We supply joinery shops, colleges and site carpenters, and too many of their planes come back with bodies cracked by a fall.
We want a bench hand plane of the jack size, for straightening and thinning boards, that survives this use.

1. Volume is 3,000 a year. Aim for a works cost of 80 euros, with no more than 20,000 euros of tooling for the whole plane.
2. The sole is 300 to 400 mm long. The plane is at most 70 mm wide and weighs at most 2.3 kg.
3. It takes the trade's 2 inch replacement iron: 50.8 mm wide, 2 mm thick, with an 11 mm centre slot and a 25 degree bevel. The iron we supply has an edge of 58 to 62 HRC.
4. The depth of cut is set by hand during work, from nothing to 0.8 mm, to within 0.05 mm.
5. The edge can be squared to the sole by hand, by at least 1 degree each way.
6. It must leave hardwood with changing grain clean. The gap in front of the edge adjusts from 0.5 to 2 mm; a screwdriver is allowed.
7. The iron comes out for honing and goes back without tools, with at most 50 N at the thumb.
8. The rear handle takes a push of 200 N and the front one 100 N downwards. Adjusters bear a strong hand against their stops: 50 N on a lever, 1 N m on anything turned by the fingers.
9. A fall of 1 m onto concrete must not crack the body.
10. It lives in dry workshops and vans. Users will wipe it with oil.
11. The maker is a small metalworking firm without heavy presses.

## Design

**What a fall and a fine shaving ask for**

A 2 kg plane falling 1 m brings 2 × 9.81 × 1 = 20 J to one corner, so the body has to bend before it breaks. A clean shaving asks for the opposite: an iron that cannot chatter, on a bed that stays put within hundredths of a millimetre. The push of 200 N is also the most that the edge can meet. On a 45 degree bed, 200 × 0.707 = 141 N of it drives the iron up the slope.

**A steel channel instead of one casting**

Grey iron is cheap and stiff, but it is brittle, and it is what cracks now. A one-piece body in ductile iron would survive. With 4 mm cast walls, its sole and cheeks weigh about 1.0 kg, against 0.6 kg for 2.2 mm steel plus about 0.3 kg for the floors of the inserts, so mass doesn't decide. Cost does: a long thin casting moves when it is annealed, and needs stock and milling on sole and cheeks.

The body is therefore a channel bent from 2.5 mm mild steel, 355 mm long and 62 mm wide, ground to 2.2 mm. Its cheeks rise to about 41 mm on both sides of the mouth, where the sole is cut through, and drop towards the ends to save weight.

Two ductile iron plates carry the threads and seats that thin sheet cannot. Welding this iron to steel risks brittle joints and a warped sole, so fourteen countersunk 1/8 inch rivets hold them. Most of the heel plate's rivets sit 7 mm from the cheeks, where the channel is stiff.

**A 45 degree bed, bevel down**

A bevel-up iron on a low bed needs fewer pieces. At 12 degrees, however, the standard 25 degree bevel cuts at 37 degrees, which lifts changing grain. It also leaves no place for a chipbreaker. Bevel down at 45 degrees, the iron keeps 20 degrees of clearance, and a 2 mm steel chipbreaker 1 mm behind the edge turns the shaving and stiffens the thin iron.

The bed is a separate ductile iron wedge, the frog, so that it can move to set the mouth.

**A clamp that opens with the thumb**

A thumbscrew would clamp the iron, but slowly and with a different force each time. A cam lever in a cast cap repeats its force. The cap hooks under a 1/4-28 screw, 47 mm from its nose and 48 mm from the cam's pin, so nose and cam press almost equally. At an estimated 400 N each, the screw pulls 800 N. With friction of 0.15 on two faces, that holds the iron with 800 × 0.15 × 2 = 240 N, more than the 141 N.

A leaf spring lies between cam and chipbreaker, so the cam doesn't drag the iron out of its setting. The chipbreaker's crest is flat for 4.5 mm, which keeps the cap's nose on it at every cutting depth.

With a slot alone, the chipbreaker's screw would need a screwdriver at every honing. Its 16 mm head therefore has eight notches in the rim for the fingers, and the slot is only for a screw that has stuck. An estimated 0.3 N m takes 300 / 16 = 19 N each from thumb and finger. With some 1.8 mm as the arm of friction in thread and head, the screw pulls 300 / 1.8 = 167 N, which adds 167 × 0.15 × 2 = 50 N to the clamp's grip. The chipbreaker then holds the iron with 800 × 0.15 + 50 = 170 N. That is more than the 141 N of the push, and more than the 120 N of drag on the bed when the wheel moves both.

**Moving the edge by hundredths**

A screw acting straight along the bed would be simplest. With the wheel's thread of 1.06 mm pitch it gives 0.75 mm of depth a turn, and 0.05 mm is 24 degrees of the wheel. A rocking yoke, 18.6 mm long to the wheel and 9.5 mm to the chipbreaker, halves this: 1.06 × 9.5 / 18.6 = 0.54 mm down the bed, or 0.38 mm of depth a turn. Now 0.05 mm takes 47 degrees.

The 31 mm brass wheel runs on a left-hand stud, so that turning it clockwise deepens the cut. The stud's root is left-hand too, so drawing the iron in tightens it.

For squaring, a lever under the iron carries a 10.6 mm disc in the 11 mm slot. The walls of a recess in the frog stop it after 2.5 mm each way.

**Closing the mouth without losing square**

The frog slides 1.2 mm each way on a seat and a land, both parallel to the sole and cut in one set-up. A 7.9 mm rib in an 8 mm groove keeps it square: 0.1 mm of play over about 42 mm is 0.14 degrees. A captive screw behind the frog moves it. The frog's base bears only behind its two holding screws, so tightening them presses the toe down as well, with about a seventh of their pull.

**Handles that pull on iron, not on sheet**

A push of 200 N, 62 mm above the rear handle's foot, tips it about its front end. The leaning rod, some 64 mm from that end, holds it with 200 × 62 / 64 = about 190 N. It screws into the heel plate, and a small screw holds the foot's toe. Both handles are varnished rosewood. Moulded ones would need two moulds out of the tooling budget, while wood needs only fixtures.

**What 3,000 a year allows**

The cost and tooling limits rule out die casting and press tools. Sheet pieces are laser cut and mostly bent, with one thickness each, and large radii in the spring strip. Plates, frog and cap are sand cast with draft and fillets, and milled on their bearing faces, pockets and slots. Cam and yoke are small and curved in two views, so they are investment cast.

The mouth ends 0.8 mm from the bends, so it is milled after bending. Wheel, stud and barrel nuts are turned from bar. Iron and chipbreaker are laser cut; the iron is O1 steel, hardened and then ground.

Frog, clip and toe screws, washers, rivets and pins are stock sizes. The handle threads are No. 12-24 for the same reason.

**Order of assembly**

1. Rivet the plates into the channel, paint the inside, then grind sole and cheeks, so that riveting cannot spoil the flatness.
2. Fit the adjusting screw, then both handles with their rods and nuts, and the screw in the rear handle's toe.
3. Build up the frog: lateral lever, clip, wheel in the yoke's fork, yoke pin, and the stud through the wheel with thread locker.
4. Lower the frog so that its clip enters the adjusting screw's groove; fit washers, screws and cap screw.
5. Pin the cam and rivet the leaf spring to the cap. Screw chipbreaker to iron, lay them on the bed, hook on the cap and close the cam.
6. Set mouth, depth and tilt, and take a test shaving.

**Check against the brief**

1. Cost and tooling: not costed yet; both need quotes before release. Laser cutting, sand patterns and stock screws serve them; rosewood saves moulds, but costs more by the piece.
2. Size and mass: met, 355 × 62 mm and about 2.0 kg.
3. Iron: sizes met, 50.8 × 2 mm with an 11 mm slot and a 25 degree bevel. O1 can be tempered to 60 HRC, but the model doesn't set the hardness yet; it must be specified and measured.
4. Depth: met. A step of 0.05 mm is 47 degrees of the wheel. The edge reaches 1.6 mm at the middle mouth setting; at the finest, the chipbreaker meets the mouth's front at 1.0 mm. Reversing the wheel costs almost one idle turn.
5. Squaring: only just met, and only as drawn. After play, the iron turns 1.45 degrees each way on its bed, which tilts the edge to the sole by 1.45 × 0.71 = 1.03 degrees as drawn, but 0.1 mm less swing at the disc would bring it under 1 degree. The frog's recess must be widened.
6. Mouth: gap met, 0.3 to 2.7 mm. The iron must come off to reach the frog's screws, and the adjusting screw needs an offset driver. Clean hardwood is to be tested.
7. Release: met without tools, both for taking the iron out of the plane and putting it back, and for parting it from the chipbreaker, whose notched screw turns by the fingers. By the sum above, finger-tight holds with 170 N against 141 N; before release, a test in hardwood must show that it keeps the iron from slipping on the chipbreaker, as oil between them lowers the grip. The thumb force is estimated at 40 N, depends on how the cap screw is set, and is to be tested.
8. Loads: to be tested. Beyond its nut's preload, the rod sees only 190 N, and 100 N presses the front handle's foot with just 0.2 MPa. At the levers' ends, 50 N puts about 180 MPa in the squaring lever, under the 355 MPa of its steel, and less than 100 MPa in the cam lever. But 1 N m on the wheel against its stop puts about 600 N on the yoke and some 470 MPa in its neck, so its 42CrMo4 must be quenched and tempered, which isn't in the model yet. A screwdriver that forces the frog against the ends of its slots could bend the thin clip, which must become thicker, with a wider groove in its screw.
9. Fall: to be tested. Steel and ductile iron should bend, but the lateral lever is 1.5 mm strip, and a knock of about 16 N square to its face would bend it. It needs a thicker strip in a deeper recess.
10. Environment: met with oiling. The sole, the outsides of the cheeks, the iron and the chipbreaker are bare steel. Most other iron and steel is painted, blackened or plated, but small pieces such as the squaring disc and the cam's pin are bare too. All bare steel relies on the user's oil.
11. Maker: met, no piece needs a heavy press.

design.py (build123d, millimetres) builds the pieces and their assembly, and ends with product, the parts list, where each made piece names the folder of its shop programs. Its other words: bodies: what moves as one, the first standing still; joins: how the copies of a body hold; joints: a tree, each at 0 in the pose drawn; after: joints that move first; holds_by: the pair that keeps a setting, or hand, or load; lifted: off the floor for this move; stops: copies that meet at the end of a range; loops: pins that close a linkage; couples: gears, screws, belts and cables; order: each copy with the way it comes from, and how far; show: about six seconds of the product at work; set: formed after fitting; comes_out: pulls right out; along: threaded on before the wire is fixed; bends: pressed aside as the other moves; yearly: how many are made in a year; spec: the ratings, loads, sizes and flows of such a product; turn: leaves its place by turning. Part 1 of 2:

FILE: design.py
"""Steel-bodied jack plane. The toe points to +x, and the sole lies on z = 0."""
from math import asin, atan2, cos, degrees, hypot, radians, sin, tan

from build123d import *


# Threads: diameter, pitch
NO_10, QUARTER = (0.19 * IN, IN / 32), (IN / 4, IN / 28)  # No. 10-32 and 1/4-28 UNF
NO_12 = (0.216 * IN, IN / 24)
DEPTH_THREAD = (9 / 32 * IN, IN / 24)  # 9/32-24 left-hand
BREAKER_THREAD = (5 / 16 * IN, IN / 32)  # 5/16-32, so that the 2 mm chipbreaker has 2.5 threads

# Shell. Outlines are lists of corners, with a radius where they are rounded.
LENGTH, WIDTH, CHEEK_END = 355, 62, 170
SHEET, BEND_R, GRIND = 2.5, 1.5, 0.3
WALL = SHEET - GRIND
FLAT_HALF = WIDTH / 2 - WALL - BEND_R
CHEEK = [(-CHEEK_END, 13.5, 9), (-24, 19, 75), (4, 42, 12), (41, 33.5, 125), (77.5, 42.5, 10), (114, 15, 105), (CHEEK_END, 13.5, 9)]
MOUTH_X, MOUTH_L, MOUTH_W, MOUTH_R = 64.5, 8, 53, 1.5

FLOOR, PAD, PLATE_W, PLATE_CHAMFER, DRAFT = 4.6, 8, 55.6, 1, 3
TOE_FROM, HEEL_TO = 70.5, 57.5
RIB_X, RIB_W, RIB_TOP = 90, 7, 19
KNOB_X, KNOB_PAD_D, TOTE_PAD = 134, 38, (-74, 93, 32)  # middle, length, width
BEAD_END, BEAD_W, BEAD_H = 165, 13, 2.2
BOSS_D, BOSS_TOP, ROOT_FILLET = 11.5, 15, 2
SEAT_X, SEAT_L, SEAT_W, SEAT_TOP, APRON_END = 21, 18, 40, 17, 54  # the frog's rear seat, and the apron that ties it to the land
LAND, LAND_FROM, LAND_W, CUTTER_R = 4.2, 42, 52, 3  # the land behind the mouth, for the frog's toe
GUIDE_W, GUIDE_H, GROOVE_W = 7.9, 2, 8  # a rib on seat and land keeps the frog square within 0.15 degrees
RIVET_D, RIVET_HOLE, RIVET_HEAD = 3.2, 3.3, 5.8  # ASME B18.1.1 countersunk rivet 1/8 in
RIVET_Y, RIVET_FROM, RIVET_PITCH = 21.5, -160, 53  # pairs close to the cheeks, where the sole is stiff
TOE_RIVETS = [(78, y, FLOOR) for y in (-15, 15)] + [(KNOB_X, y, PAD) for y in (-11.5, 11.5)]
HEEL_RIVETS = [(RIVET_FROM + k * RIVET_PITCH, y, FLOOR) for k in range(4) for y in (-RIVET_Y, RIVET_Y)] + [(36, y, PAD) for y in (-13, 13)]

# The bed: x runs up the frog's face from the cutting edge, z stands square on it
BED_ANGLE, EDGE, IRON_T = 45, Vector(66.1, 0, 0.9), 2  # the iron is drawn in
UP, NORMAL = Vector(-cos(radians(BED_ANGLE)), 0, sin(radians(BED_ANGLE))), Vector(sin(radians(BED_ANGLE)), 0, cos(radians(BED_ANGLE)))
BED = Plane(EDGE - NORMAL * IRON_T, UP, NORMAL).location
LEVEL = BED.inverse()

# Frog
FROG_PLAN = [(7.5, 25, 2), (65, 25, 20), (83, 16, 20), (106, 16, 10), (116, 0, 14)]
FROG_T, FROG_BACK, BACK_TOP = 7, 8, 46
BASE_END, FROG_TRAVEL, STOCK = 32.5, 1.2, 1.5  # STOCK: left on castings for machining
HEEL_END, BASE_RELIEF = 16.5, 0.5  # the base bears only behind its screws, so that they press the toe down with a seventh of their pull
FROG_GROOVES = [(0, BASE_END + 2, SEAT_TOP + GUIDE_H + 0.5), (BASE_END, EDGE.X, PAD + 1.5)]  # from, to and top, in base and toe
FROG_SCREW_Y, SLOT_W, WELL_W, WELL_FLOOR, WASHER_T = 12, 6, 14, 22, 1.6
SLOT_L = NO_12[0] + 2 * FROG_TRAVEL
POCKET_W, POCKET_DEPTH, RECESS_FROM, RECESS_DEPTH, YOKE_SLOT, YOKE_SLOT_W = 20, 3.5, 91, 1.8, (75.5, 94), 6.4
CLIP_SCREW_Z, ADJUSTER_Z, CLIP_T, CLIP_W, CLIP_ENDS = 24, 12, 2.5, 15, (8, 30)
CAP_SCREW_AT = 55.5
PIN_D, PIN_HOLE, YOKE_HOLE, PIN_SEAT = 3, 3.1, 3.05, 2.97  # pins and rivets, their running holes and the cam pin's press fit

# Depth wheel and yoke. A turn feeds the iron 0.5 down the bed; 14 N on the rim overcomes the clamp's friction; the backlash is under one turn.
STUD_Z, STUD_L = 38.5, 26.5
STUD_ROOT, STUD_SLOT = 7, (1.2, 2)  # the root is No. 10-32 left-hand, so that drawing the iron in tightens it
WHEEL_X, WHEEL_D, WHEEL_L, RIM_W, RIM_CHAMFER = -15, 31, 21, 8, 0.3
COVE_D, COVE_DEPTH, COVE_PITCH = 2, 1.3, 3.2  # two coves leave three ribs, whose knurl is rolled but not drawn
COVES = [(RIM_W + s * COVE_PITCH) / 2 for s in (-1, 1)]
HUB_D, GROOVE_D, GROOVE, GROOVE_EDGE = 12.5, 9.5, (12, 19), 0.4
NECK_D, NECK_R, NECK_SLOPE, COLLAR_R = 9.5, 1.2, 30, 1  # a slim neck at the rim swells into the first of two rounded collars
DISH_D, DISH_DEPTH = 25, 5
YOKE_AT, YOKE_BELOW, YOKE_HUB_R, YOKE_W, TIP_D, TIP_ARM = 88, 6.5, 4, 6, 3.85, 9.5
FORK_D, FORK_W, FORK_GAP, FORK_T, FEED = 6.85, 15.5, 9.8, 3.4, 3.5  # FEED: how far the iron can go down the bed
YOKE_PIVOT = (BED * Pos(YOKE_AT, 0, -YOKE_BELOW)).position
FORK = Vector(WHEEL_X + sum(GROOVE) / 2, 0, STUD_Z) - YOKE_PIVOT

# Lateral lever
DISC_AT, DISC_D, DISC_T, SPIGOT_D, SPIGOT_HEAD, RECESS_W = 99, 10.6, 1.8, 4, 5.4, 16
LATERAL_AT, LATERAL_END, LATERAL_T, LATERAL_W, LATERAL_R = 107.5, 184, 1.5, (11, 6), 1.2
TAB_L, TAB_H = 21, 7.5

# Iron (the standard 2 inch replacement iron) and chipbreaker
IRON_W, IRON_L, IRON_TAPER, TOP_W, BEVEL = 50.8, 185.5, 149, 33, 25
IRON_SLOT, IRON_SLOT_W, IRON_HOLE = (46, 168), 11, 17
BREAKER_T, BREAKER_L, BREAKER_TAPER, SET_BACK = 2, 126.5, 97, 1
ARCH_H, ARCH_R, ROOT_R, ARCH_RISE, LIP_ANGLE = 5, 4, 3, 25, 45
CREST_L, UNDERCUT, BREAKER_SET = 4.5, 5, 3  # a flat crest carries the cap at every depth; the lip is undercut, and sprung 0.7 against the iron
BREAKER_SCREW_AT, BREAKER_HEAD, CLEAR_SLOT, WINDOW = 75.5, (16, 3), (18, 12), (4, 12)
BREAKER_NOTCHES = (8, 2.5)  # number and diameter of the notches by which fingers turn the breaker screw
BREAKER_TOP = IRON_T + BREAKER_T
ARCH_AT = SET_BACK + (ARCH_R + BREAKER_T) * tan(radians(LIP_ANGLE / 2)) + ARCH_H / tan(radians(LIP_ANGLE))

# Lever cap, cam and leaf spring. 40 N at the thumb takes the cam 0.14 over centre; it then presses with 400 N, and so does the cap's nose.
CAP_NOSE, CAP_END, CAP_UNDER, CAP_SEAT, NOSE_END = 8.5, 108.5, 9, 16, 18
NOSE_T, NOSE_BEVEL, NOSE_LAND, NOSE_RELIEF = 0.4, 45, 2, 0.4  # the thin edge lies on the crest, and leaves no gap for shavings
CAP_PLAN = [(CAP_NOSE, 25), (47, 25, 3), (65, 12, 35), (CAP_END, 10.3)]
CAP_BACK = [(CAP_NOSE, 9), (14, 12, 15), (29, 15, 100), (CAP_END, 19.7, 2.5)]
KEY_D, KEY_SLOT_W, KEY_STEP = 11.5, 6.6, 12
CAM_AT, CAM_Z, CAM_W, FORK_SLOT_W, FORK_ROOT = 103.5, 15, 10, 10.4, 95.5
LEAF_T, LEAF_W, LEAF_FROM, LEAF_SINK, LEAF_RIVET_AT = 0.5, 14, 67, 0.5, 73
LEAF_KNEES, LEAF_R, LEAF_CURL = (80, 98, 111.5), 6, (60, 5)  # the corners of its upper face; angle and length of its tip
CAM_FLAT = CAM_Z - BREAKER_TOP - LEAF_T
CAM_SIDE = [(-5.5, -CAM_FLAT, 4.5), (5.5, -CAM_FLAT, 2), (13, 3, 9), (30, 3.5, 15), (37, -5, 0.7), (38.7, -3.7, 0.7), (31, 5.6, 17), (-6.5, 4.6, 5.5)]
CAM_PLAN = [(-10, CAM_W / 2), (9, CAM_W / 2, 10), (27, 11, 20), (38.5, 3, 3)]

# Tote and knob
TOTE_W, TOTE_R, FOOT_TOP, FOOT_HOLLOW = 25, 12, 15, (-57, 17)
TOTE_ENDS = (-15, 140)  # the rounded outline runs out below the foot and above the horn
TOTE_SIDE = [(-116, TOTE_ENDS[0]), (-31.5, TOTE_ENDS[0]), (-31.5, 22, 12.5), (-74.5, 12.5, 13), (-74.5, 38.5, 14), (-49.5, 69, 150),
             (-20, TOTE_ENDS[1]), (-100, TOTE_ENDS[1]), (-100, 110, 12.5), (-69, 97, 13.5), (-116, 45, 70)]
TOTE_TOP = [(-102, 118.5), (-66, 110), (-36, 87)]
ROD_LEAN, ROD_X, ROD_HOLE, TOTE_NUT_AT, TOE_SCREW_X = 27, -101, 6.5, 100, -43
ROD = Pos(ROD_X, 0, BOSS_TOP - 1) * Rot(0, ROD_LEAN, 0)  # where the rod leaves its boss
ROD_BOSS_X, ROD_BOSS_D, ROD_IN_BOSS, ROD_THREAD, SOCKET_PLAY = -102, 14, 10, 11, 4.5  # the threads run out before the rods reach the sole
TOTE_SOCKET = (ROD_BOSS_D + SOCKET_PLAY, 10)  # diameter and depth
TOE_SEAT_D, TOE_SEAT_DEPTH = 11, 1  # the toe screw's head lies in a shallow seat, and its tip stays 0.7 above the shell
TOE_HOLE = 7.2  # passes the cutter that faces the seat from below; the head bears on 41 mm2 of wood
KNOB_H, KNOB_SIDE = 62, [(15, 0), (15.8, 0.8), (15.8, 6.5, 3), (10.8, 10, 5), (11.2, 20.5, 20), (23, 41.5, 20), (17, 60, 17)]
NUT_D, NUT_DOME, NUT_BORE = 11, 0.8, 11.5
NUT_L, ROD_IN_NUT = 16, 7
TOTE_ROD_L = ROD_IN_BOSS + TOTE_NUT_AT - NUT_L + ROD_IN_NUT
KNOB_NUT_Z = PAD + KNOB_H + NUT_DOME - NUT_L
KNOB_ROD_L = KNOB_NUT_Z + ROD_IN_NUT - (BOSS_TOP - ROD_IN_BOSS)

# Slotted screws: thread, length, head diameter, head height, height of its dome
FROG_SCREW = (NO_12, 5 / 8 * IN, 10.6, 3.1, 0)  # ASME B18.6.3 pan head
CLIP_SCREW = (NO_10, 3 / 8 * IN, 9.3, 2.7, 0)  # ASME B18.6.3 pan head
TOE_SCREW = (NO_12, 7 / 16 * IN, 10.2, 3.7, 3.3)  # ASME B18.6.3 round head
CAP_SCREW = (QUARTER, 25, 10.5, 3.2, 1.3)
BREAKER_SCREW = (BREAKER_THREAD, 5.5, *BREAKER_HEAD, 0)
ADJUSTER = (QUARTER, 17, 11, 7.5, 0)
ADJUSTER_NECK, COLLAR_T, DRIVE_SLOT = (6, 3), 1.5, (1.2, 1.5)


def outline(corners):
    """A polygon whose corners (x, y, radius) are rounded."""
    clockwise = sum(a[0] * b[1] - a[1] * b[0] for a, b in zip(corners, corners[1:] + corners[:1])) < 0
    with BuildSketch() as sketch:
        Polygon(*[c[:2] for c in (corners[::-1] if clockwise else corners)], align=None)
        for x, y, r in (c for c in corners if len(c) == 3):
            fillet(sketch.vertices().sort_by_distance((x, y))[0], r)
    return sketch.face()


def both_sides(half):
    """The corners of one side, followed by their mirror image in the x axis."""
    return half + [(x, -y, *r) for x, y, *r in reversed(half) if y]


def sole_plan(half_width):
    """The sole from above, with its round ends."""
    with BuildSketch() as sketch:
        with BuildLine():
            ends = [ThreePointArc((s * CHEEK_END, -half_width), (s * LENGTH / 2, 0), (s * CHEEK_END, half_width)) for s in (-1, 1)]
            for t in (0, 1):
                Line(ends[0] @ t, ends[1] @ t)
        make_face()
    return sketch.face()


def rivet_holes(rivets, from_below=False):
    """Countersunk rivet holes in the piece that is being built."""
    for x, y, top in rivets:
        with Locations(Pos(x, y, 0) * Rot(180, 0, 0) if from_below else Pos(x, y, top)):
            CounterSinkHole(RIVET_HOLE / 2, RIVET_HEAD / 2, top, 90)


def make_shell():
    with BuildPart() as shell:
        with BuildSketch(Plane.YZ):
            with Locations((0, -GRIND)):
                RectangleRounded(WIDTH + 2 * GRIND, 100, BEND_R + SHEET, align=(Align.CENTER, Align.MIN))
            with Locations((0, WALL)):
                RectangleRounded(WIDTH - 2 * WALL, 100, BEND_R, align=(Align.CENTER, Align.MIN), mode=Mode.SUBTRACT)
        extrude(amount=CHEEK_END, both=True)
        with BuildSketch(Plane.XZ):  # the cheeks' outline; sole and cheeks are ground
            add(outline([(-CHEEK_END, 0), *CHEEK, (CHEEK_END, 0)]))
        extrude(amount=WIDTH / 2, both=True, mode=Mode.INTERSECT)
        extrude(sole_plan(FLAT_HALF), WALL, dir=(0, 0, 1))
        with BuildSketch(), Locations((MOUTH_X, 0)):
            RectangleRounded(MOUTH_L, MOUTH_W, MOUTH_R)
        extrude(amount=WALL, mode=Mode.SUBTRACT)
        rivet_holes(TOE_RIVETS + HEEL_RIVETS, from_below=True)
    return shell.part


def raised(x, length, width, foot, top, taper, edge_r):
    """A cast pad, bead or boss with round ends, and a fillet at its root."""
    with BuildPart() as pad:
        with BuildSketch(Plane.XY.offset(foot)), Locations((x, 0)):
            SlotOverall(length, width) if length > width else Circle(width / 2)
        extrude(amount=top - foot, taper=taper)
        root = pad.faces().sort_by(Axis.Z)[0]
        extrude(offset(root, ROOT_FILLET, mode=Mode.PRIVATE), 0.2)
        fillet(pad.faces().sort_by(Axis.Z)[-1].edges(), edge_r)
        fillet(pad.faces().filter_by(Plane.XY).sort_by(Axis.Z)[1].inner_wires()[0].edges(), ROOT_FILLET)
    return pad.part


def pad(x, length, width):
    return raised(x, length, width, FLOOR, PAD, 35, 3)


def bead(x0, x1):
    return raised((x0 + x1) / 2, x1 - x0, BEAD_W, FLOOR, FLOOR + BEAD_H, 45, 5)


def plate(x0, x1, stock):
    """The floor of a plate, before its lower edges are chamfered to clear the shell's bends."""
    with BuildPart() as floor:
        with BuildSketch(Plane.XY.offset(WALL - stock)):
            add(sole_plan(FLAT_HALF))
            Rectangle(2 * CHEEK_END, PLATE_W)
            with Locations(((x0 + x1) / 2, 0)):
                Rectangle(x1 - x0, PLATE_W, mode=Mode.INTERSECT)
        extrude(amount=FLOOR - WALL + stock)
    return floor.part


def drafted_sides():
    half, lean = PLATE_W / 2, tan(radians(2))
    side = [(0, half - PLATE_CHAMFER - WALL * lean), (WALL, half - PLATE_CHAMFER), (WALL + PLATE_CHAMFER, half), (WALL + PLATE_CHAMFER + 20, half - 20 * lean)]
    return extrude(Plane.ZY * outline(both_sides(side)), LENGTH, both=True, mode=Mode.PRIVATE)


def toe_casting(stock=0):
    with BuildPart() as toe:
        add(plate(TOE_FROM, LENGTH, stock))
        with BuildSketch(Plane.XZ), Locations((RIB_X, FLOOR)):  # cross rib
            add(outline(both_sides([(-1, 8), (0, 8), (0, RIB_W / 2 + 0.5, 3), (RIB_TOP - FLOOR, RIB_W / 2 - 0.5, 2.9)])), rotation=90)
        extrude(amount=PLATE_W / 2, both=True)
        add(drafted_sides(), mode=Mode.INTERSECT)
        add(pad(KNOB_X, KNOB_PAD_D, KNOB_PAD_D))
        add(bead(KNOB_X, BEAD_END))
        add(raised(KNOB_X, BOSS_D, BOSS_D, PAD, BOSS_TOP, DRAFT, 1))
    return toe.part


def make_toe_plate():
    with BuildPart() as toe:
        add(toe_casting())
        with Locations((KNOB_X, 0, BOSS_TOP)):
            Hole(NO_12[0] / 2)
        rivet_holes(TOE_RIVETS)
    return toe.part


def beside_guide(level, start, end):
    """The two faces of seat or land, on both sides of the guide rib."""
    with BuildSketch(Plane.XY.offset(level)) as faces, Locations(*[((start + end) / 2, s * (LAND_W + GUIDE_W) / 4) for s in (-1, 1)]):
        RectangleRounded(end - start, (LAND_W - GUIDE_W) / 2, CUTTER_R)
    return faces.sketch


def heel_casting(stock=0):
    with BuildPart() as heel:
        add(plate(-LENGTH, HEEL_TO, stock))
        add(drafted_sides(), mode=Mode.INTERSECT)
        back, front, top = SEAT_X - SEAT_L / 2, SEAT_X + SEAT_L / 2, SEAT_TOP + GUIDE_H + stock
        with BuildSketch(Plane.XY.offset(FLOOR)), Locations(((back + APRON_END) / 2, 0)):  # frog seat and apron
            RectangleRounded(APRON_END - back, SEAT_W, 5)
        extrude(amount=top - FLOOR, taper=DRAFT)
        fillet(heel.faces().filter_by(Plane.XY).sort_by(Axis.Z)[1].inner_wires()[0].edges(), ROOT_FILLET)
        with BuildSketch(Plane.XZ):
            add(outline([(front, PAD, ROOT_FILLET), (HEEL_TO, PAD), (HEEL_TO, top), (front - (top - PAD) * tan(radians(DRAFT)), top)]))
        extrude(amount=SEAT_W, both=True, mode=Mode.SUBTRACT)
        if stock:
            extrude(offset(beside_guide(LAND, LAND_FROM, HEEL_TO), -1, mode=Mode.PRIVATE), stock)
        add(pad(*TOTE_PAD))
        add(bead(-BEAD_END, ROD_BOSS_X))
        add(split(raised(ROD_BOSS_X, ROD_BOSS_D, ROD_BOSS_D, PAD, BOSS_TOP + 2, DRAFT, 1), Plane(ROD), Keep.BOTTOM, mode=Mode.PRIVATE))
    return heel.part


def make_heel_plate():
    with BuildPart() as heel:
        add(heel_casting())
        for level, start in ((SEAT_TOP, 0), (LAND, LAND_FROM)):  # seat and land are cut in one set-up
            extrude(beside_guide(level, start, HEEL_TO + CUTTER_R), PAD, mode=Mode.SUBTRACT)
        with Locations(ROD):
            Hole(NO_12[0] / 2, 20)
        with Locations((TOE_SCREW_X, 0, PAD)):
            Hole(NO_12[0] / 2)
        with Locations((SEAT_X, FROG_SCREW_Y, SEAT_TOP), (SEAT_X, -FROG_SCREW_Y, SEAT_TOP)):
            Hole(NO_12[0] / 2)
        with Locations(Pos(SEAT_X, 0, ADJUSTER_Z) * Rot(0, 90, 0)):
            Cylinder(QUARTER[0] / 2, SEAT_L + 2 * ROOT_FILLET, mode=Mode.SUBTRACT)
        rivet_holes(HEEL_RIVETS)
    return heel.part


def on_bed(x, z):
    """A point of the side view in the bed's coordinates."""
    p = (LEVEL * Pos(x, 0, z)).position
    return p.X, p.Z


def frog_casting():
    """The frog with stock on its bed, feet and back."""
    under = BED.position.X + BED.position.Z - FROG_T / sin(radians(BED_ANGLE))  # x + z on the back of neck and tongue
    back, base, foot = FROG_BACK - STOCK, SEAT_TOP - STOCK, LAND - STOCK
    side = [on_bed(EDGE.X, foot), (FROG_PLAN[-1][0], 5), (FROG_PLAN[-1][0], -FROG_T), (*on_bed(back, under - back), 1.5), on_bed(back, base),
            (*on_bed(under - base, base), 3), on_bed(under - foot, foot)]
    with BuildPart() as frog:
        with BuildSketch(Plane.XZ):
            add(outline(side))
            with Locations((YOKE_AT, -YOKE_BELOW)):
                Circle(YOKE_HUB_R)
        extrude(amount=IRON_W, both=True)
        with BuildSketch(Plane.XY.offset(STOCK).rotated((180, 0, 0))):
            add(outline(both_sides(FROG_PLAN)))
        extrude(amount=32, taper=DRAFT, mode=Mode.INTERSECT)
    return frog.part


def tapped_hole(thread, tapped, drilled):
    """A blind tapped hole down from z = 0, with the drill's point."""
    core = tap_drill(thread) / 2
    with BuildPart(mode=Mode.PRIVATE) as hole:
        with BuildSketch(Plane.XZ):
            Polygon((0, 0), (0, -drilled - 0.6 * core), (core, -drilled), (core, -tapped), (thread[0] / 2, -tapped), (thread[0] / 2, 0), align=None)
        revolve()
    return hole.part


def tap_drill(thread):
    return round(thread[0] - thread[1], 1)


def blind(thread, engaged):
    """Tapped and drilled depth for a screw that goes in so far."""
    return round(engaged + 1.6 * thread[1], 1), round(engaged + 3.2 * thread[1], 1)


FROG_HOLES = [(Pos(CAP_SCREW_AT, 0, 0), QUARTER, CAP_SCREW[1] - CAP_SEAT),
              *[(LEVEL * Pos(FROG_BACK, 0, z) * Rot(0, -90, 0), NO_10, STUD_ROOT) for z in (STUD_Z, CLIP_SCREW_Z)]]  # the clip screw goes in as far as the stud
POCKET = (BREAKER_SCREW_AT - BREAKER_HEAD[0] / 2 - FEED, BREAKER_SCREW_AT + BREAKER_HEAD[0] / 2 + 2)

def make_frog():
    with BuildPart() as frog:
        add(frog_casting())
        split(bisect_by=Plane.XY, keep=Keep.BOTTOM)
        with BuildSketch(Plane(LEVEL * Plane.XZ.location)):  # machined foot, base and back
            add(outline([(EDGE.X, 0), (EDGE.X, LAND), (BASE_END, LAND), (BASE_END, SEAT_TOP + BASE_RELIEF), (HEEL_END, SEAT_TOP + BASE_RELIEF), (HEEL_END, SEAT_TOP),
                         (FROG_BACK, SEAT_TOP), (FROG_BACK, BACK_TOP), (0, BACK_TOP), (0, 0)]))
        extrude(amount=IRON_W, both=True, mode=Mode.SUBTRACT)
        for start, end, top in FROG_GROOVES:  # grooves for the guide rib
            with BuildSketch(Plane(LEVEL * Pos((start + end) / 2, 0, 0))):
                RectangleRounded(end - start, GROOVE_W, CUTTER_R)
            extrude(amount=top, mode=Mode.SUBTRACT)
        with BuildSketch(), Locations((sum(POCKET) / 2, 0)):  # pocket for the breaker screw, whose lower end stops the iron
            RectangleRounded(POCKET[1] - POCKET[0], POCKET_W, 6)
        extrude(amount=-POCKET_DEPTH, mode=Mode.SUBTRACT)
        with BuildSketch(), Locations((RECESS_FROM, 0)):  # recess, whose walls stop the lateral lever
            RectangleRounded(40, RECESS_W, 4, align=(Align.MIN, Align.CENTER))
        extrude(amount=-RECESS_DEPTH, mode=Mode.SUBTRACT)
        with BuildSketch(), Locations((sum(YOKE_SLOT) / 2, 0)):
            RectangleRounded(YOKE_SLOT[1] - YOKE_SLOT[0], YOKE_SLOT_W, 2.5)
        extrude(amount=-YOKE_BELOW - YOKE_HUB_R - 0.5, mode=Mode.SUBTRACT)
        for y in (-FROG_SCREW_Y, FROG_SCREW_Y):  # wells and slots for the frog screws
            floor = Plane(LEVEL * Pos(SEAT_X, y, WELL_FLOOR))
            with BuildSketch(floor), Locations((15 - FROG_TRAVEL, 0)):
                SlotCenterToCenter(30, WELL_W)
            extrude(amount=40, mode=Mode.SUBTRACT)
            with BuildSketch(floor):
                SlotOverall(SLOT_L, SLOT_W)
            extrude(amount=SEAT_TOP - WELL_FLOOR, mode=Mode.SUBTRACT)
        for place, thread, engaged in FROG_HOLES:
            add(place * tapped_hole(thread, *blind(thread, engaged)), mode=Mode.SUBTRACT)
        with Locations(Pos(YOKE_AT, 0, -YOKE_BELOW) * Rot(90, 0, 0)):
            Cylinder(PIN_D / 2, IRON_W, mode=Mode.SUBTRACT)
        with Locations((LATERAL_AT, 0)):
            Hole(PIN_D / 2)
    return frog.part


def clip_flat():
    with BuildSketch() as clip:
        with Locations((sum(CLIP_ENDS) / 2 - ADJUSTER_Z, 0)):
            RectangleRounded(CLIP_ENDS[1] - CLIP_ENDS[0], CLIP_W, 2)
        with Locations((-5, 0)):
            SlotCenterToCenter(10, ADJUSTER_NECK[0] + 0.7, mode=Mode.SUBTRACT)
        with Locations((CLIP_SCREW_Z - ADJUSTER_Z, 0)):
            Circle(2.5, mode=Mode.SUBTRACT)
    return clip.face()


def make_frog_clip():
    with BuildPart() as clip:
        extrude(clip_flat(), CLIP_T, dir=(0, 0, 1))
    return clip.part


def turned(corners):
    """A piece of revolution about z, from the corners (r, z) of its half section."""
    with BuildPart() as piece:
        with BuildSketch(Plane.XZ):
            add(outline(corners))
        revolve()
    return piece.part


def screw_section(thread, length, head_d, head_h, dome):
    """Half section of a screw; its head stands on z = 0."""
    r, tip = thread[0] / 2, round(0.7 * thread[1], 1)
    with BuildSketch() as section:
        with BuildLine():
            Polyline((0, head_h), (0, -length), (r - tip, -length), (r, tip - length), (r, 0), (head_d / 2, 0), (head_d / 2, head_h - (dome or 0.4)))
            if dome:
                TangentArc((0, head_h), (head_d / 2, head_h - dome), tangent=(1, 0))
            else:
                Polyline((head_d / 2, head_h - 0.4), (head_d / 2 - 0.4, head_h), (0, head_h))
        make_face()
    return section.face()


def slotted_screw(sizes):
    with BuildPart() as screw:
        with BuildSketch(Plane.XZ):
            add(screw_section(*sizes))
        revolve()
        with Locations((0, 0, sizes[3])):
            Box(2 * sizes[2], DRIVE_SLOT[0], 2 * DRIVE_SLOT[1], mode=Mode.SUBTRACT)
    return screw.part


def make_cap_screw():
    return slotted_screw(CAP_SCREW)


def make_breaker_screw():
    count, notch_d = BREAKER_NOTCHES
    with BuildPart() as screw:
        add(slotted_screw(BREAKER_SCREW))
        with PolarLocations(BREAKER_HEAD[0] / 2, count, start_angle=180 / count):  # drawn with the rim whole where it meets the pocket's end; a notch there lets the iron go 0.1 further
            Cylinder(notch_d / 2, 3 * BREAKER_HEAD[1], mode=Mode.SUBTRACT)
    return screw.part


def make_adjusting_screw():
    with BuildPart() as screw:
        add(slotted_screw(ADJUSTER))
        with BuildSketch(Plane.XY.offset(COLLAR_T)):  # groove for the clip
            Circle(ADJUSTER[2])
            Circle(ADJUSTER_NECK[0] / 2, mode=Mode.SUBTRACT)
        extrude(amount=ADJUSTER_NECK[1], mode=Mode.SUBTRACT)
    return screw.part


STUD_SECTION = [(0, STUD_L), (2, STUD_L), (DEPTH_THREAD[0] / 2, STUD_L - 1.5), (DEPTH_THREAD[0] / 2, 0), (1.8, 0), (1.8, -1.3), (NO_10[0] / 2, -1.3),
                (NO_10[0] / 2, 0.6 - STUD_ROOT), (NO_10[0] / 2 - 0.6, -STUD_ROOT), (0, -STUD_ROOT)]


def make_depth_stud():
    with BuildPart() as stud:
        add(turned(STUD_SECTION))
        with Locations((0, 0, STUD_L)):  # slot for the driver
            Box(2 * DEPTH_THREAD[0], STUD_SLOT[0], 2 * STUD_SLOT[1], mode=Mode.SUBTRACT)
    return stud.part


def wheel_section():
    """Half section of the wheel: dish, rim, neck, and two collars with the yoke's groove between them."""
    r, hub, groove = WHEEL_D / 2, HUB_D / 2, GROOVE_D / 2
    root = NECK_D / 2 + NECK_R - NECK_R / tan(radians(NECK_SLOPE / 2))
    return outline([(0, DISH_DEPTH), (DISH_D / 2, DISH_DEPTH), (DISH_D / 2, 0), (r, 0), (r, RIM_W),
                    (root, RIM_W, NECK_R), (hub, RIM_W + (hub - root) * tan(radians(NECK_SLOPE)), COLLAR_R), (hub, GROOVE[0], GROOVE_EDGE),
                    (groove, GROOVE[0]), (groove, GROOVE[1]), (hub, GROOVE[1], GROOVE_EDGE), (hub, WHEEL_L, COLLAR_R), (0, WHEEL_L)])


def make_depth_wheel():
    with BuildPart() as wheel:
        with BuildSketch(Plane.XZ) as section:
            add(wheel_section())
            chamfer(section.vertices().group_by(Axis.X)[-1], RIM_CHAMFER)
            with Locations(*[(WHEEL_D / 2, z) for z in COVES]):
                SlotOverall(2 * COVE_DEPTH, COVE_D, mode=Mode.SUBTRACT)
        revolve()
        with Locations((0, 0, WHEEL_L)):
            Hole(DEPTH_THREAD[0] / 2)
    return wheel.part


TIP = NORMAL * TIP_ARM
KNEE = FORK + Vector(-1.2, 0, 9)


def yoke_casting():
    with BuildPart() as yoke:
        with BuildSketch(Plane.XZ):
            Circle(YOKE_HUB_R)
            add(outline(both_sides([(0, YOKE_HUB_R - 0.3), (TIP_ARM - 1.5, 1.4), (TIP_ARM, 1.4)])), rotation=90 - BED_ANGLE)
            add(outline(both_sides([(0, YOKE_HUB_R - 0.8), (KNEE.length, FORK_T / 2 - 0.1)])), rotation=degrees(atan2(KNEE.Z, KNEE.X)))
            SlotCenterPoint(((KNEE.X + FORK.X) / 2, (KNEE.Z + FORK.Z) / 2), (FORK.X, FORK.Z), FORK_T)
            for p, d in ((TIP, TIP_D), (FORK, FORK_D)):
                with Locations((p.X, p.Z)):
                    Circle(d / 2)
        extrude(amount=FORK_W / 2, both=True)
        with BuildSketch(Plane.YZ):
            with Locations((0, FORK.Z - 3.5)):  # the fork's arch clears the wheel's collars
                SlotCenterToCenter(12, FORK_W, rotation=90)
                Rectangle(YOKE_W, 80)
                SlotCenterToCenter(12, FORK_GAP, rotation=90, mode=Mode.SUBTRACT)
        extrude(amount=20, both=True, mode=Mode.INTERSECT)
    return yoke.part


def make_yoke():
    with BuildPart() as yoke:
        add(yoke_casting())
        with Locations(Rot(90, 0, 0)):
            Cylinder(YOKE_HOLE / 2, FORK_W, mode=Mode.SUBTRACT)
    return yoke.part


def lateral_strip():
    """The lateral lever from above, without its thumb tab."""
    wide, narrow = (w / 2 for w in LATERAL_W)
    with BuildSketch() as strip:
        add(outline(both_sides([(DISC_AT, wide), (LATERAL_AT + 2, wide - 1, 20), (LATERAL_END - TAB_L - 5, narrow), (LATERAL_END, narrow)])))
        with Locations((DISC_AT, 0)):
            Circle(wide)
    return strip.face()


TAB = [(LATERAL_END - TAB_L, 0), (LATERAL_END - TAB_L, 1), (LATERAL_END - 10, TAB_H - LATERAL_T - LATERAL_R + 0.6, 14), (LATERAL_END, TAB_H - LATERAL_T - LATERAL_R, 4), (LATERAL_END, 0)]


def make_lateral_lever():
    bend = Vector(LATERAL_END, LATERAL_W[1] / 2, -LATERAL_R)
    with BuildPart() as lever:
        extrude(lateral_strip(), LATERAL_T, dir=(0, 0, 1))
        with BuildSketch(Plane(bend, (0, 1, 0), (1, 0, 0))):
            Circle(LATERAL_R + LATERAL_T)
            Circle(LATERAL_R, mode=Mode.SUBTRACT)
            Rectangle(5, 5, align=Align.MIN, mode=Mode.INTERSECT)
        extrude(amount=-TAB_L)
        with BuildSketch(Plane((0, bend.Y + LATERAL_R, bend.Z), (1, 0, 0), (0, 1, 0))):
            add(outline(TAB))
        extrude(amount=LATERAL_T)
        with Locations((LATERAL_AT, 0, LATERAL_T)):
            Hole(PIN_HOLE / 2)
        with Locations(Pos(DISC_AT, 0, 0) * Rot(180, 0, 0)):
            CounterSinkHole(SPIGOT_D / 2, SPIGOT_HEAD / 2, LATERAL_T, 90)
    return lever.part


def make_lateral_disc():
    r, head = SPIGOT_D / 2, SPIGOT_HEAD / 2
    return turned([(0, DISC_T), (DISC_D / 2, DISC_T), (DISC_D / 2, 0), (r, 0), (r, head - r - LATERAL_T), (head, -LATERAL_T), (0, -LATERAL_T)])


def iron_flat():
    with BuildSketch() as iron:
        add(outline(both_sides([(0, IRON_W / 2), (IRON_TAPER, IRON_W / 2, 10), (IRON_L, TOP_W / 2, 1)])))
        with Locations((sum(IRON_SLOT) / 2, 0)):
            SlotOverall(IRON_SLOT[1] - IRON_SLOT[0], IRON_SLOT_W, mode=Mode.SUBTRACT)
        with Locations((IRON_SLOT[0], 0)):  # passes the breaker screw's head
            Circle(IRON_HOLE / 2, mode=Mode.SUBTRACT)
    return iron.face()


def make_iron():
    with BuildPart() as iron:
        extrude(iron_flat(), IRON_T, dir=(0, 0, 1))
        with BuildSketch(Plane.XZ):
            Polygon((0, 0), (IRON_T / tan(radians(BEVEL)), 0), (0, IRON_T), align=None)
        extrude(amount=IRON_W, both=True, mode=Mode.SUBTRACT)
    return iron.part


def strip_section(path, thickness):
    """The side view of a bent strip; path is its upper face, with the radii there."""
    with BuildSketch() as section:
        with BuildLine():
            FilletPolyline(*[p[:2] for p in path], radius=[p[2] for p in path[1:-1]])
            offset(amount=thickness, side=Side.RIGHT)
        make_face()
    return section.face()


CREST = (SET_BACK + ARCH_H / tan(radians(LIP_ANGLE)), ARCH_AT + CREST_L + (ARCH_R + BREAKER_T) * tan(radians(ARCH_RISE / 2)))
BREAKER_PATH = [(SET_BACK, 0), *[(x, ARCH_H, ARCH_R + BREAKER_T) for x in CREST], (CREST[1] + (ARCH_H - BREAKER_T) / tan(radians(ARCH_RISE)), BREAKER_T, ROOT_R), (BREAKER_L, BREAKER_T)]


def breaker_plan(nose=0):
    with BuildSketch() as plan:
        add(outline(both_sides([(nose, IRON_W / 2), (BREAKER_TAPER, IRON_W / 2, 10), (BREAKER_L, TOP_W / 2 - 0.5, 1)])))
        with Locations((CAP_SCREW_AT + 1, 0)):
            SlotOverall(*CLEAR_SLOT, mode=Mode.SUBTRACT)
        with Locations((YOKE_AT, 0)):
            RectangleRounded(*WINDOW, 0.5, mode=Mode.SUBTRACT)
    return plan.face()


def make_chipbreaker():
    with BuildPart() as breaker:
        with BuildSketch(Plane.XZ):
            add(strip_section(BREAKER_PATH, BREAKER_T))
        extrude(amount=IRON_W, both=True)
        extrude(breaker_plan(), 2 * ARCH_H, dir=(0, 0, 1), mode=Mode.INTERSECT)
        with BuildSketch(Plane.XZ):  # undercut: only the lip's front edge touches the iron
            Polygon((SET_BACK, 0), (ARCH_AT, 0), (ARCH_AT, (ARCH_AT - SET_BACK) * tan(radians(UNDERCUT))), align=None)
        extrude(amount=IRON_W, both=True, mode=Mode.SUBTRACT)
        with Locations((BREAKER_SCREW_AT, 0, BREAKER_T)):
            Hole(BREAKER_THREAD[0] / 2)
    return breaker.part


KEY_END = CAP_SCREW_AT + QUARTER[0] / 2  # the keyhole's narrow end lies against the screw
LEAF_SEAT = CAP_UNDER + LEAF_SINK
NOSE_Z = IRON_T + ARCH_H


def cap_casting():
    """The cap with stock on its flat underside."""
    under = NOSE_Z - STOCK
    with BuildPart() as cap:
        with BuildSketch(Plane.XY.offset(under)):
            add(outline(both_sides(CAP_PLAN)))
        extrude(amount=16, taper=1.5)
        with BuildSketch(Plane.XZ):
            add(outline([(CAP_NOSE, under), (CAP_END, under), *CAP_BACK[::-1]]))
        extrude(amount=IRON_W, both=True, mode=Mode.INTERSECT)
    return cap.part


def make_lever_cap():
    with BuildPart() as cap:
        add(cap_casting())
        with BuildSketch(Plane.XZ):  # underside, relieved behind the edge; bevel of the nose
            land, relief, tip = CAP_NOSE + NOSE_LAND, NOSE_Z + NOSE_RELIEF, NOSE_Z + NOSE_T
            add(outline([(0, 0), (0, NOSE_Z), (land, NOSE_Z), (land, relief), (NOSE_END, relief), (NOSE_END, CAP_UNDER, 1.5), (CAP_END + 1, CAP_UNDER), (CAP_END + 1, 0)]))
            add(outline([(CAP_NOSE, tip), (CAP_NOSE + (CAP_SEAT - tip) / tan(radians(NOSE_BEVEL)), CAP_SEAT), (CAP_NOSE, CAP_SEAT)]))
        extrude(amount=IRON_W, both=True, mode=Mode.SUBTRACT)
        with BuildSketch():  # keyhole
            with Locations((CAP_SCREW_AT - KEY_STEP, 0)):
                Circle(KEY_D / 2)
            with Locations((KEY_END, 0)):
                SlotOverall(KEY_STEP + 5, KEY_SLOT_W, align=(Align.MAX, Align.CENTER))
            with Locations((FORK_ROOT, 0)):  # fork for the cam
                RectangleRounded(20, FORK_SLOT_W, 2, align=(Align.MIN, Align.CENTER))
        extrude(amount=25, mode=Mode.SUBTRACT)
        with BuildSketch(Plane.XY.offset(CAP_SEAT)), Locations((CAP_SCREW_AT - KEY_STEP / 2, 0)):  # seat for the screw's head
            SlotCenterToCenter(KEY_STEP, KEY_D)
        extrude(amount=5, mode=Mode.SUBTRACT)
        with BuildSketch(Plane.XY.offset(CAP_UNDER)), Locations((LEAF_FROM - 2, 0)):  # channel that keeps the leaf straight
            RectangleRounded(50, LEAF_W + 0.4, 3, align=(Align.MIN, Align.CENTER))
        extrude(amount=LEAF_SINK, mode=Mode.SUBTRACT)
        with Locations(Pos(CAM_AT, 0, CAM_Z) * Rot(90, 0, 0)):
            Cylinder(PIN_SEAT / 2, IRON_W, mode=Mode.SUBTRACT)
        with Locations((LEAF_RIVET_AT, 0, LEAF_SEAT)):
            Cylinder(PIN_D / 2, 5, align=(Align.CENTER, Align.CENTER, Align.MIN), mode=Mode.SUBTRACT)
    return cap.part


def cam_casting():
    with BuildPart() as cam:
        with BuildSketch(Plane.XZ):
            add(outline(CAM_SIDE))
        extrude(amount=CAM_W, both=True)
        extrude(outline(both_sides(CAM_PLAN)), 15, both=True, mode=Mode.INTERSECT)
    return cam.part


def make_cam_lever():
    with BuildPart() as cam:
        add(cam_casting())
        with Locations(Rot(90, 0, 0)):
            Cylinder(PIN_HOLE / 2, CAM_W, mode=Mode.SUBTRACT)
    return cam.part


LEAF_LOW = BREAKER_TOP + LEAF_T
LEAF_PATH = [(LEAF_FROM, LEAF_SEAT), (LEAF_KNEES[0], LEAF_SEAT, LEAF_R + LEAF_T), (LEAF_KNEES[1], LEAF_LOW, LEAF_R), (LEAF_KNEES[2], LEAF_LOW, LEAF_R),
             (LEAF_KNEES[2] + LEAF_CURL[1] * cos(radians(LEAF_CURL[0])), LEAF_LOW + LEAF_CURL[1] * sin(radians(LEAF_CURL[0])))]


def make_leaf_spring():
    with BuildPart() as leaf:
        with BuildSketch(Plane.XZ):
            add(strip_section(LEAF_PATH, LEAF_T))
        extrude(amount=LEAF_W / 2, both=True)
        with Locations((LEAF_RIVET_AT, 0, LEAF_SEAT)):
            Hole(PIN_HOLE / 2)
    return leaf.part


def tote_trim():
    """What the cuts for foot, instep and top leave of the tote's side view."""
    with BuildSketch() as trim:
        with BuildLine():
            top = ThreePointArc(*TOTE_TOP)
            Polyline(top @ 1, (-25, TOTE_TOP[2][1]), (-25, PAD), (-125, PAD), (-125, TOTE_TOP[0][1]), top @ 0)
        make_face()
        with Locations((FOOT_HOLLOW[0] + 25, FOOT_TOP + FOOT_HOLLOW[1])):
            SlotCenterToCenter(50, 2 * FOOT_HOLLOW[1], mode=Mode.SUBTRACT)
    return trim.face()


def make_tote():
    with BuildPart() as tote:
        with BuildSketch(Plane.XZ):
            add(outline(TOTE_SIDE))
        extrude(amount=TOTE_W / 2, both=True)
        fillet([e for f in tote.faces().filter_by(Plane.XZ) for e in f.edges() if TOTE_ENDS[0] < e.center().Z < TOTE_ENDS[1]], TOTE_R)
        with BuildSketch(Plane.XZ):
            add(tote_trim())
        extrude(amount=TOTE_W, both=True, mode=Mode.INTERSECT)
        with Locations(ROD * Pos(0, 0, TOTE_NUT_AT + 5)):
            CounterBoreHole(ROD_HOLE / 2, NUT_BORE / 2, NUT_L + 5, TOTE_NUT_AT + 5)
        with Locations((TOE_SCREW_X, 0, FOOT_TOP)):
            CounterBoreHole(TOE_HOLE / 2, TOE_SEAT_D / 2, TOE_SEAT_DEPTH, FOOT_TOP - PAD)
        with Locations((ROD_BOSS_X, 0, PAD)):
            Cylinder(TOTE_SOCKET[0] / 2, 2 * TOTE_SOCKET[1], mode=Mode.SUBTRACT)
    return tote.part

def make_knob():
    socket, seat = (BOSS_D + SOCKET_PLAY) / 2, KNOB_NUT_Z - PAD
    return turned([(socket, 0), *KNOB_SIDE, (NUT_BORE / 2, KNOB_H), (NUT_BORE / 2, seat), (ROD_HOLE / 2, seat), (ROD_HOLE / 2, BOSS_TOP + 1 - PAD), (socket, BOSS_TOP + 1 - PAD)])


def rod(length):
    with BuildPart() as piece:
        Cylinder(NO_12[0] / 2, length, align=(Align.CENTER, Align.CENTER, Align.MIN))
        chamfer(piece.edges().filter_by(GeomType.CIRCLE), 0.5)
    return piece.part

def make_tote_rod():
    return rod(TOTE_ROD_L)


def make_knob_rod():
    return rod(KNOB_ROD_L)


def make_barrel_nut():
    with BuildPart() as nut:
        with BuildSketch(Plane.XZ):
            with BuildLine():
                Polyline((0, NUT_L), (0, 0), (NUT_D / 2 - 0.4, 0), (NUT_D / 2, 0.4), (NUT_D / 2, NUT_L - NUT_DOME))
                TangentArc((0, NUT_L), (NUT_D / 2, NUT_L - NUT_DOME), tangent=(1, 0))
            make_face()
        revolve()
        add(Rot(180, 0, 0) * tapped_hole(NO_12, *blind(NO_12, ROD_IN_NUT)), mode=Mode.SUBTRACT)
        with Locations((0, 0, NUT_L)):
            Box(2 * NUT_D, DRIVE_SLOT[0], 2 * DRIVE_SLOT[1], mode=Mode.SUBTRACT)
    return nut.part


# Bought parts
def make_frog_screw():
    return slotted_screw(FROG_SCREW)


def make_clip_screw():
    return slotted_screw(CLIP_SCREW)


def make_toe_screw():
    return slotted_screw(TOE_SCREW)


def make_body_rivet(grip):
    r, head = RIVET_D / 2, RIVET_HEAD / 2
    return turned([(0, 0), (head, 0), (r, head - r), (r, grip - head + r), (head, grip), (0, grip)])


def make_lateral_rivet(grip):
    return turned([(0, 1.8), (2.6, 1.8, 1.7), (2.6, 0), (1.5, 0), (1.5, -grip), (2.6, -grip), (2.6, -grip - 1.8, 1.7), (0, -grip - 1.8)])


def make_leaf_rivet():  # its grooves are not drawn
    return turned([(0, 5), (1.5, 5), (1.5, 0), (2.6, 0), (2.6, -1.8, 1.7), (0, -1.8)])


def make_pin(length):
    return turned([(0, 0), (1.2, 0), (1.5, 0.3), (1.5, length - 0.3), (1.2, length), (0, length)])


def make_spring_pin(length):  # as driven in; its slit is not drawn
    return turned([(0.9, 0), (1.3, 0), (1.5, 0.5), (1.5, length - 0.5), (1.3, length), (0.9, length)])


def make_washer():
    return turned([(3.2, 0), (6, 0), (6, WASHER_T), (3.2, WASHER_T)])


REARWARD = Rot(0, -90, 0)
LATERAL_Z = LATERAL_T - RECESS_DEPTH
if __name__ == "__main__":
    short_rivet, long_rivet, washer, frog_screw, nut = make_body_rivet(FLOOR), make_body_rivet(PAD), make_washer(), make_frog_screw(), make_barrel_nut()
    assembly = Compound(children=[
        make_shell(),  # Shell-1
        make_toe_plate(),  # Toe plate-1
        make_heel_plate(),  # Heel plate-1
        *[Pos(x, y, 0) * short_rivet for x, y, top in TOE_RIVETS + HEEL_RIVETS if top == FLOOR],  # Short rivet
        *[Pos(x, y, 0) * long_rivet for x, y, top in TOE_RIVETS + HEEL_RIVETS if top == PAD],  # Long rivet
        BED * make_frog(),  # Frog-1
        *[Pos(SEAT_X, y, WELL_FLOOR) * washer for y in (-FROG_SCREW_Y, FROG_SCREW_Y)],  # Frog washer
        *[Pos(SEAT_X, y, WELL_FLOOR + WASHER_T) * frog_screw for y in (-FROG_SCREW_Y, FROG_SCREW_Y)],  # Frog screw
        Pos(FROG_BACK, 0, ADJUSTER_Z) * REARWARD * make_frog_clip(),  # Frog clip-1
        Pos(FROG_BACK - CLIP_T, 0, CLIP_SCREW_Z) * REARWARD * make_clip_screw(),  # Clip screw-1
        Pos(FROG_BACK + COLLAR_T + (ADJUSTER_NECK[1] - CLIP_T) / 2, 0, ADJUSTER_Z) * REARWARD * make_adjusting_screw(),  # Adjusting screw-1
        Pos(FROG_BACK, 0, STUD_Z) * REARWARD * make_depth_stud(),  # Depth stud-1
        Pos(WHEEL_X, 0, STUD_Z) * Rot(0, 90, 0) * make_depth_wheel(),  # Depth wheel-1
        Pos(YOKE_PIVOT) * make_yoke(),  # Yoke-1
        Pos(YOKE_PIVOT) * Rot(90, 0, 0) * Pos(0, 0, -15) * make_spring_pin(30),  # Yoke pin-1
        BED * Pos(0, 0, -RECESS_DEPTH) * make_lateral_lever(),  # Lateral lever-1
        BED * Pos(DISC_AT, 0, LATERAL_Z) * make_lateral_disc(),  # Lateral disc-1
        BED * Pos(LATERAL_AT, 0, LATERAL_Z) * make_lateral_rivet(FROG_T + LATERAL_Z),  # Lateral rivet-1
        BED * Pos(CAP_SCREW_AT, 0, CAP_SEAT) * Rot(0, 0, 90) * make_cap_screw(),  # Cap screw-1
        BED * make_iron(),  # Iron-1
        BED * Pos(0, 0, IRON_T) * make_chipbreaker(),  # Chipbreaker-1
        BED * Pos(BREAKER_SCREW_AT, 0, 0) * Rot(180, 0, 0) * make_breaker_screw(),  # Breaker screw-1
        BED * make_lever_cap(),  # Lever cap-1
        BED * Pos(CAM_AT, 0, CAM_Z) * make_cam_lever(),  # Cam lever-1
        BED * Pos(CAM_AT, 10, CAM_Z) * Rot(90, 0, 0) * make_pin(20),  # Cam pin-1
        BED * make_leaf_spring(),  # Leaf spring-1
        BED * Pos(LEAF_RIVET_AT, 0, LEAF_SEAT - LEAF_T) * make_leaf_rivet(),  # Leaf rivet-1
        make_tote(),  # Tote-1
        ROD * Pos(0, 0, -ROD_IN_BOSS) * make_tote_rod(),  # Tote rod-1
        ROD * Pos(0, 0, TOTE_NUT_AT - NUT_L) * nut,  # Barrel nut-1
        Pos(TOE_SCREW_X, 0, FOOT_TOP - TOE_SEAT_DEPTH) * make_toe_screw(),  # Toe screw-1
        Pos(KNOB_X, 0, PAD) * make_knob(),  # Knob-1
        Pos(KNOB_X, 0, BOSS_TOP - ROD_IN_BOSS) * make_knob_rod(),  # Knob rod-1
        Pos(KNOB_X, 0, KNOB_NUT_Z) * nut,  # Barrel nut-2
    ])


def made(material, finish, *threads, **more):
    return {"material": material, "finish": finish, "threads": list(threads), **more}


def thread(size, male, start, end):
    return {"male": male, "d": size[0], "pitch": size[1], "from": list(start), "to": list(end)}


def screw_piece(sizes, finish="blackened steel"):
    return made("cold-heading steel C10C", finish, thread(sizes[0], True, (0, 0, -sizes[1]), (0, 0, -1.5 * sizes[0][1])))


def stock_screw(name, sizes, finish="blackened steel"):
    return {**screw_piece(sizes, finish), "bought": f"ASME B18.6.3 slotted {name}", "material": "steel"}


def rod_piece(length):
    return made("mild steel S235", "blackened steel", thread(NO_12, True, (0, 0, 0), (0, 0, ROD_THREAD)), thread(NO_12, True, (0, 0, length), (0, 0, length - ROD_THREAD)))


def at(x, z=0):
    """A point on the bed's middle plane."""
    return list((BED * Pos(x, 0, z)).position)


PIECES = {
    "Shell": made("steel DC01", "steel", inside="black paint"),
    "Toe plate": made("ductile iron", "black paint", thread(NO_12, False, (KNOB_X, 0, BOSS_TOP), (KNOB_X, 0, WALL))),
    "Heel plate": made("ductile iron", "black paint", *[thread(NO_12, False, (SEAT_X, y, SEAT_TOP), (SEAT_X, y, WALL)) for y in (-FROG_SCREW_Y, FROG_SCREW_Y)],
                       thread(NO_12, False, (TOE_SCREW_X, 0, PAD), (TOE_SCREW_X, 0, WALL)), thread(NO_12, False, ROD.position, (ROD * Pos(0, 0, -12)).position),
                       thread(QUARTER, False, (SEAT_X - SEAT_L / 2, 0, ADJUSTER_Z), (SEAT_X + SEAT_L / 2, 0, ADJUSTER_Z))),
    "Frog": made("ductile iron", "black paint", *[thread(t, False, p.position, (p * Pos(0, 0, -blind(t, e)[0])).position) for p, t, e in FROG_HOLES]),
    "Frog clip": made("structural steel S355", "blackened steel"),
    "Adjusting screw": screw_piece(ADJUSTER),
    "Depth stud": made("free-cutting steel 11SMnPb30", "steel", thread(NO_10, True, (0, 0, -STUD_ROOT), (0, 0, -1.3)), thread(DEPTH_THREAD, True, (0, 0, STUD_L), (0, 0, 0))),
    "Depth wheel": made("brass C360", "brass", thread(DEPTH_THREAD, False, (0, 0, DISH_DEPTH), (0, 0, WHEEL_L))),
    "Yoke": made("alloy steel 42CrMo4", "blackened steel"),
    "Lateral lever": made("structural steel S355", "nickel"),
    "Lateral disc": made("cold-heading steel C10C", "steel", set=True),
    "Cap screw": screw_piece(CAP_SCREW, "nickel"),
    "Iron": made("tool steel O1", "steel"),
    "Chipbreaker": made("steel C45", "steel", thread(BREAKER_THREAD, False, (BREAKER_SCREW_AT, 0, 0), (BREAKER_SCREW_AT, 0, BREAKER_T))),
    "Breaker screw": screw_piece(BREAKER_SCREW),
    "Lever cap": made("ductile iron", "nickel"),
    "Cam lever": made("alloy steel 42CrMo4", "nickel"),
    "Leaf spring": made("spring steel", "steel", flexible=True),
    "Tote": made("rosewood", "rosewood"),
    "Tote rod": rod_piece(TOTE_ROD_L),
    "Knob": made("rosewood", "rosewood"),
    "Knob rod": rod_piece(KNOB_ROD_L),
    "Barrel nut": made("brass C360", "brass", thread(NO_12, False, (0, 0, 0), (0, 0, blind(NO_12, ROD_IN_NUT)[0]))),
}

# What the wheel, the yoke and the lateral lever can do between their stops
FORK_ARM, FORK_LEAN = hypot(FORK.X, FORK.Z), atan2(FORK.X, -FORK.Z)
WHEEL_IN = FROG_BACK - WHEEL_X - WHEEL_L
YOKE_RANGE = [degrees(FORK_LEAN - asin((FORK.X + WHEEL_IN) / FORK_ARM)), degrees(asin(FEED / TIP_ARM))]
WHEEL_OUT = FORK.X - FORK_ARM * sin(FORK_LEAN - radians(YOKE_RANGE[1]))
WHEEL_RANGE = [-360 * WHEEL_IN / DEPTH_THREAD[1], 360 * WHEEL_OUT / DEPTH_THREAD[1]]
DISC_SWING = (RECESS_W - LATERAL_W[0]) / 2
LATERAL_SWING = degrees(asin(DISC_SWING / (LATERAL_AT - DISC_AT)))
IRON_SWING = degrees(DISC_SWING / (DISC_AT - ARCH_AT))
ADJUSTER_TURN = 360 * FROG_TRAVEL / QUARTER[1]
SCREW_OUT = 360 * (FROG_SCREW[1] + SEAT_TOP - WELL_FLOOR - WASHER_T + 0.5) / NO_12[1]
CAP_SLIDE = KEY_STEP + (KEY_D - QUARTER[0]) / 2
SLACK = {"right screw": 90, "left screw": 90}
X, Y, Z = [1, 0, 0], [0, 1, 0], [0, 0, 1]
BACK, DOWN, FACE, BEHIND = [-1, 0, 0], [0, 0, -1], list(NORMAL), list(-NORMAL)
ALONG_ROD = list(ROD.z_axis.direction)
RIVETS = [f"{kind} rivet-{k + 1}" for kind, grip in (("Short", FLOOR), ("Long", PAD)) for k in range(sum(top == grip for *_, top in TOE_RIVETS + HEEL_RIVETS))]


def put(copies, way, travel):
    return {"put": copies.split(", "), "from": way, "travel": travel}


product = {
    "name": "Steel-bodied jack plane",
    "yearly": 3000,
    "pieces": {
        **{name: {"folder": name.lower().replace(" ", "_"), **piece} for name, piece in PIECES.items()},
        # The rivets' heads lie in the sole, and their tails just fill the plates' countersinks; the short ones are painted over with the floor
        "Short rivet": {"bought": "ASME B18.1.1 90 degree countersunk rivet 1/8 x 1/4 in, as set flush", "material": "steel", "finish": "black paint", "set": True},
        "Long rivet": {"bought": "ASME B18.1.1 90 degree countersunk rivet 1/8 x 3/8 in, as set flush", "material": "steel", "finish": "steel", "set": True},
        "Frog screw": stock_screw("pan head screw 12-24 x 5/8 in", FROG_SCREW),
        "Clip screw": stock_screw("pan head screw 10-32 x 3/8 in", CLIP_SCREW),
        "Toe screw": stock_screw("round head screw 12-24 x 7/16 in", TOE_SCREW, "nickel"),
        "Frog washer": {"bought": "ISO7089 M6"},
        "Yoke pin": {"bought": "ISO 8752 slotted spring pin 3x30", "material": "spring steel", "finish": "blackened steel"},
        "Cam pin": {"bought": "ISO 8734 hardened dowel pin 3m6x20", "material": "hardened steel", "finish": "steel"},
        "Lateral rivet": {"bought": "RIVET 3x6.7"},
        "Leaf rivet": {"bought": "ISO 8746 round-head grooved drive rivet 3x5", "material": "steel", "finish": "steel"},
    },
    "bodies": {
        "body": ["Shell-1"],
        "right screw": ["Frog screw-1"],
        "left screw": ["Frog screw-2"],
        "adjuster": ["Adjusting screw-1"],
        "frog": ["Frog-1", "Frog clip-1", "Clip screw-1", "Depth stud-1", "Yoke pin-1", "Lateral rivet-1", "Cap screw-1"],
        "wheel": ["Depth wheel-1"],
        "yoke": ["Yoke-1"],
        "lateral": ["Lateral lever-1", "Lateral disc-1"],
        "cutter": ["Iron-1", "Chipbreaker-1", "Breaker screw-1"],
        "cap": ["Lever cap-1", "Cam pin-1", "Leaf spring-1", "Leaf rivet-1"],
        "cam": ["Cam lever-1"],
    },
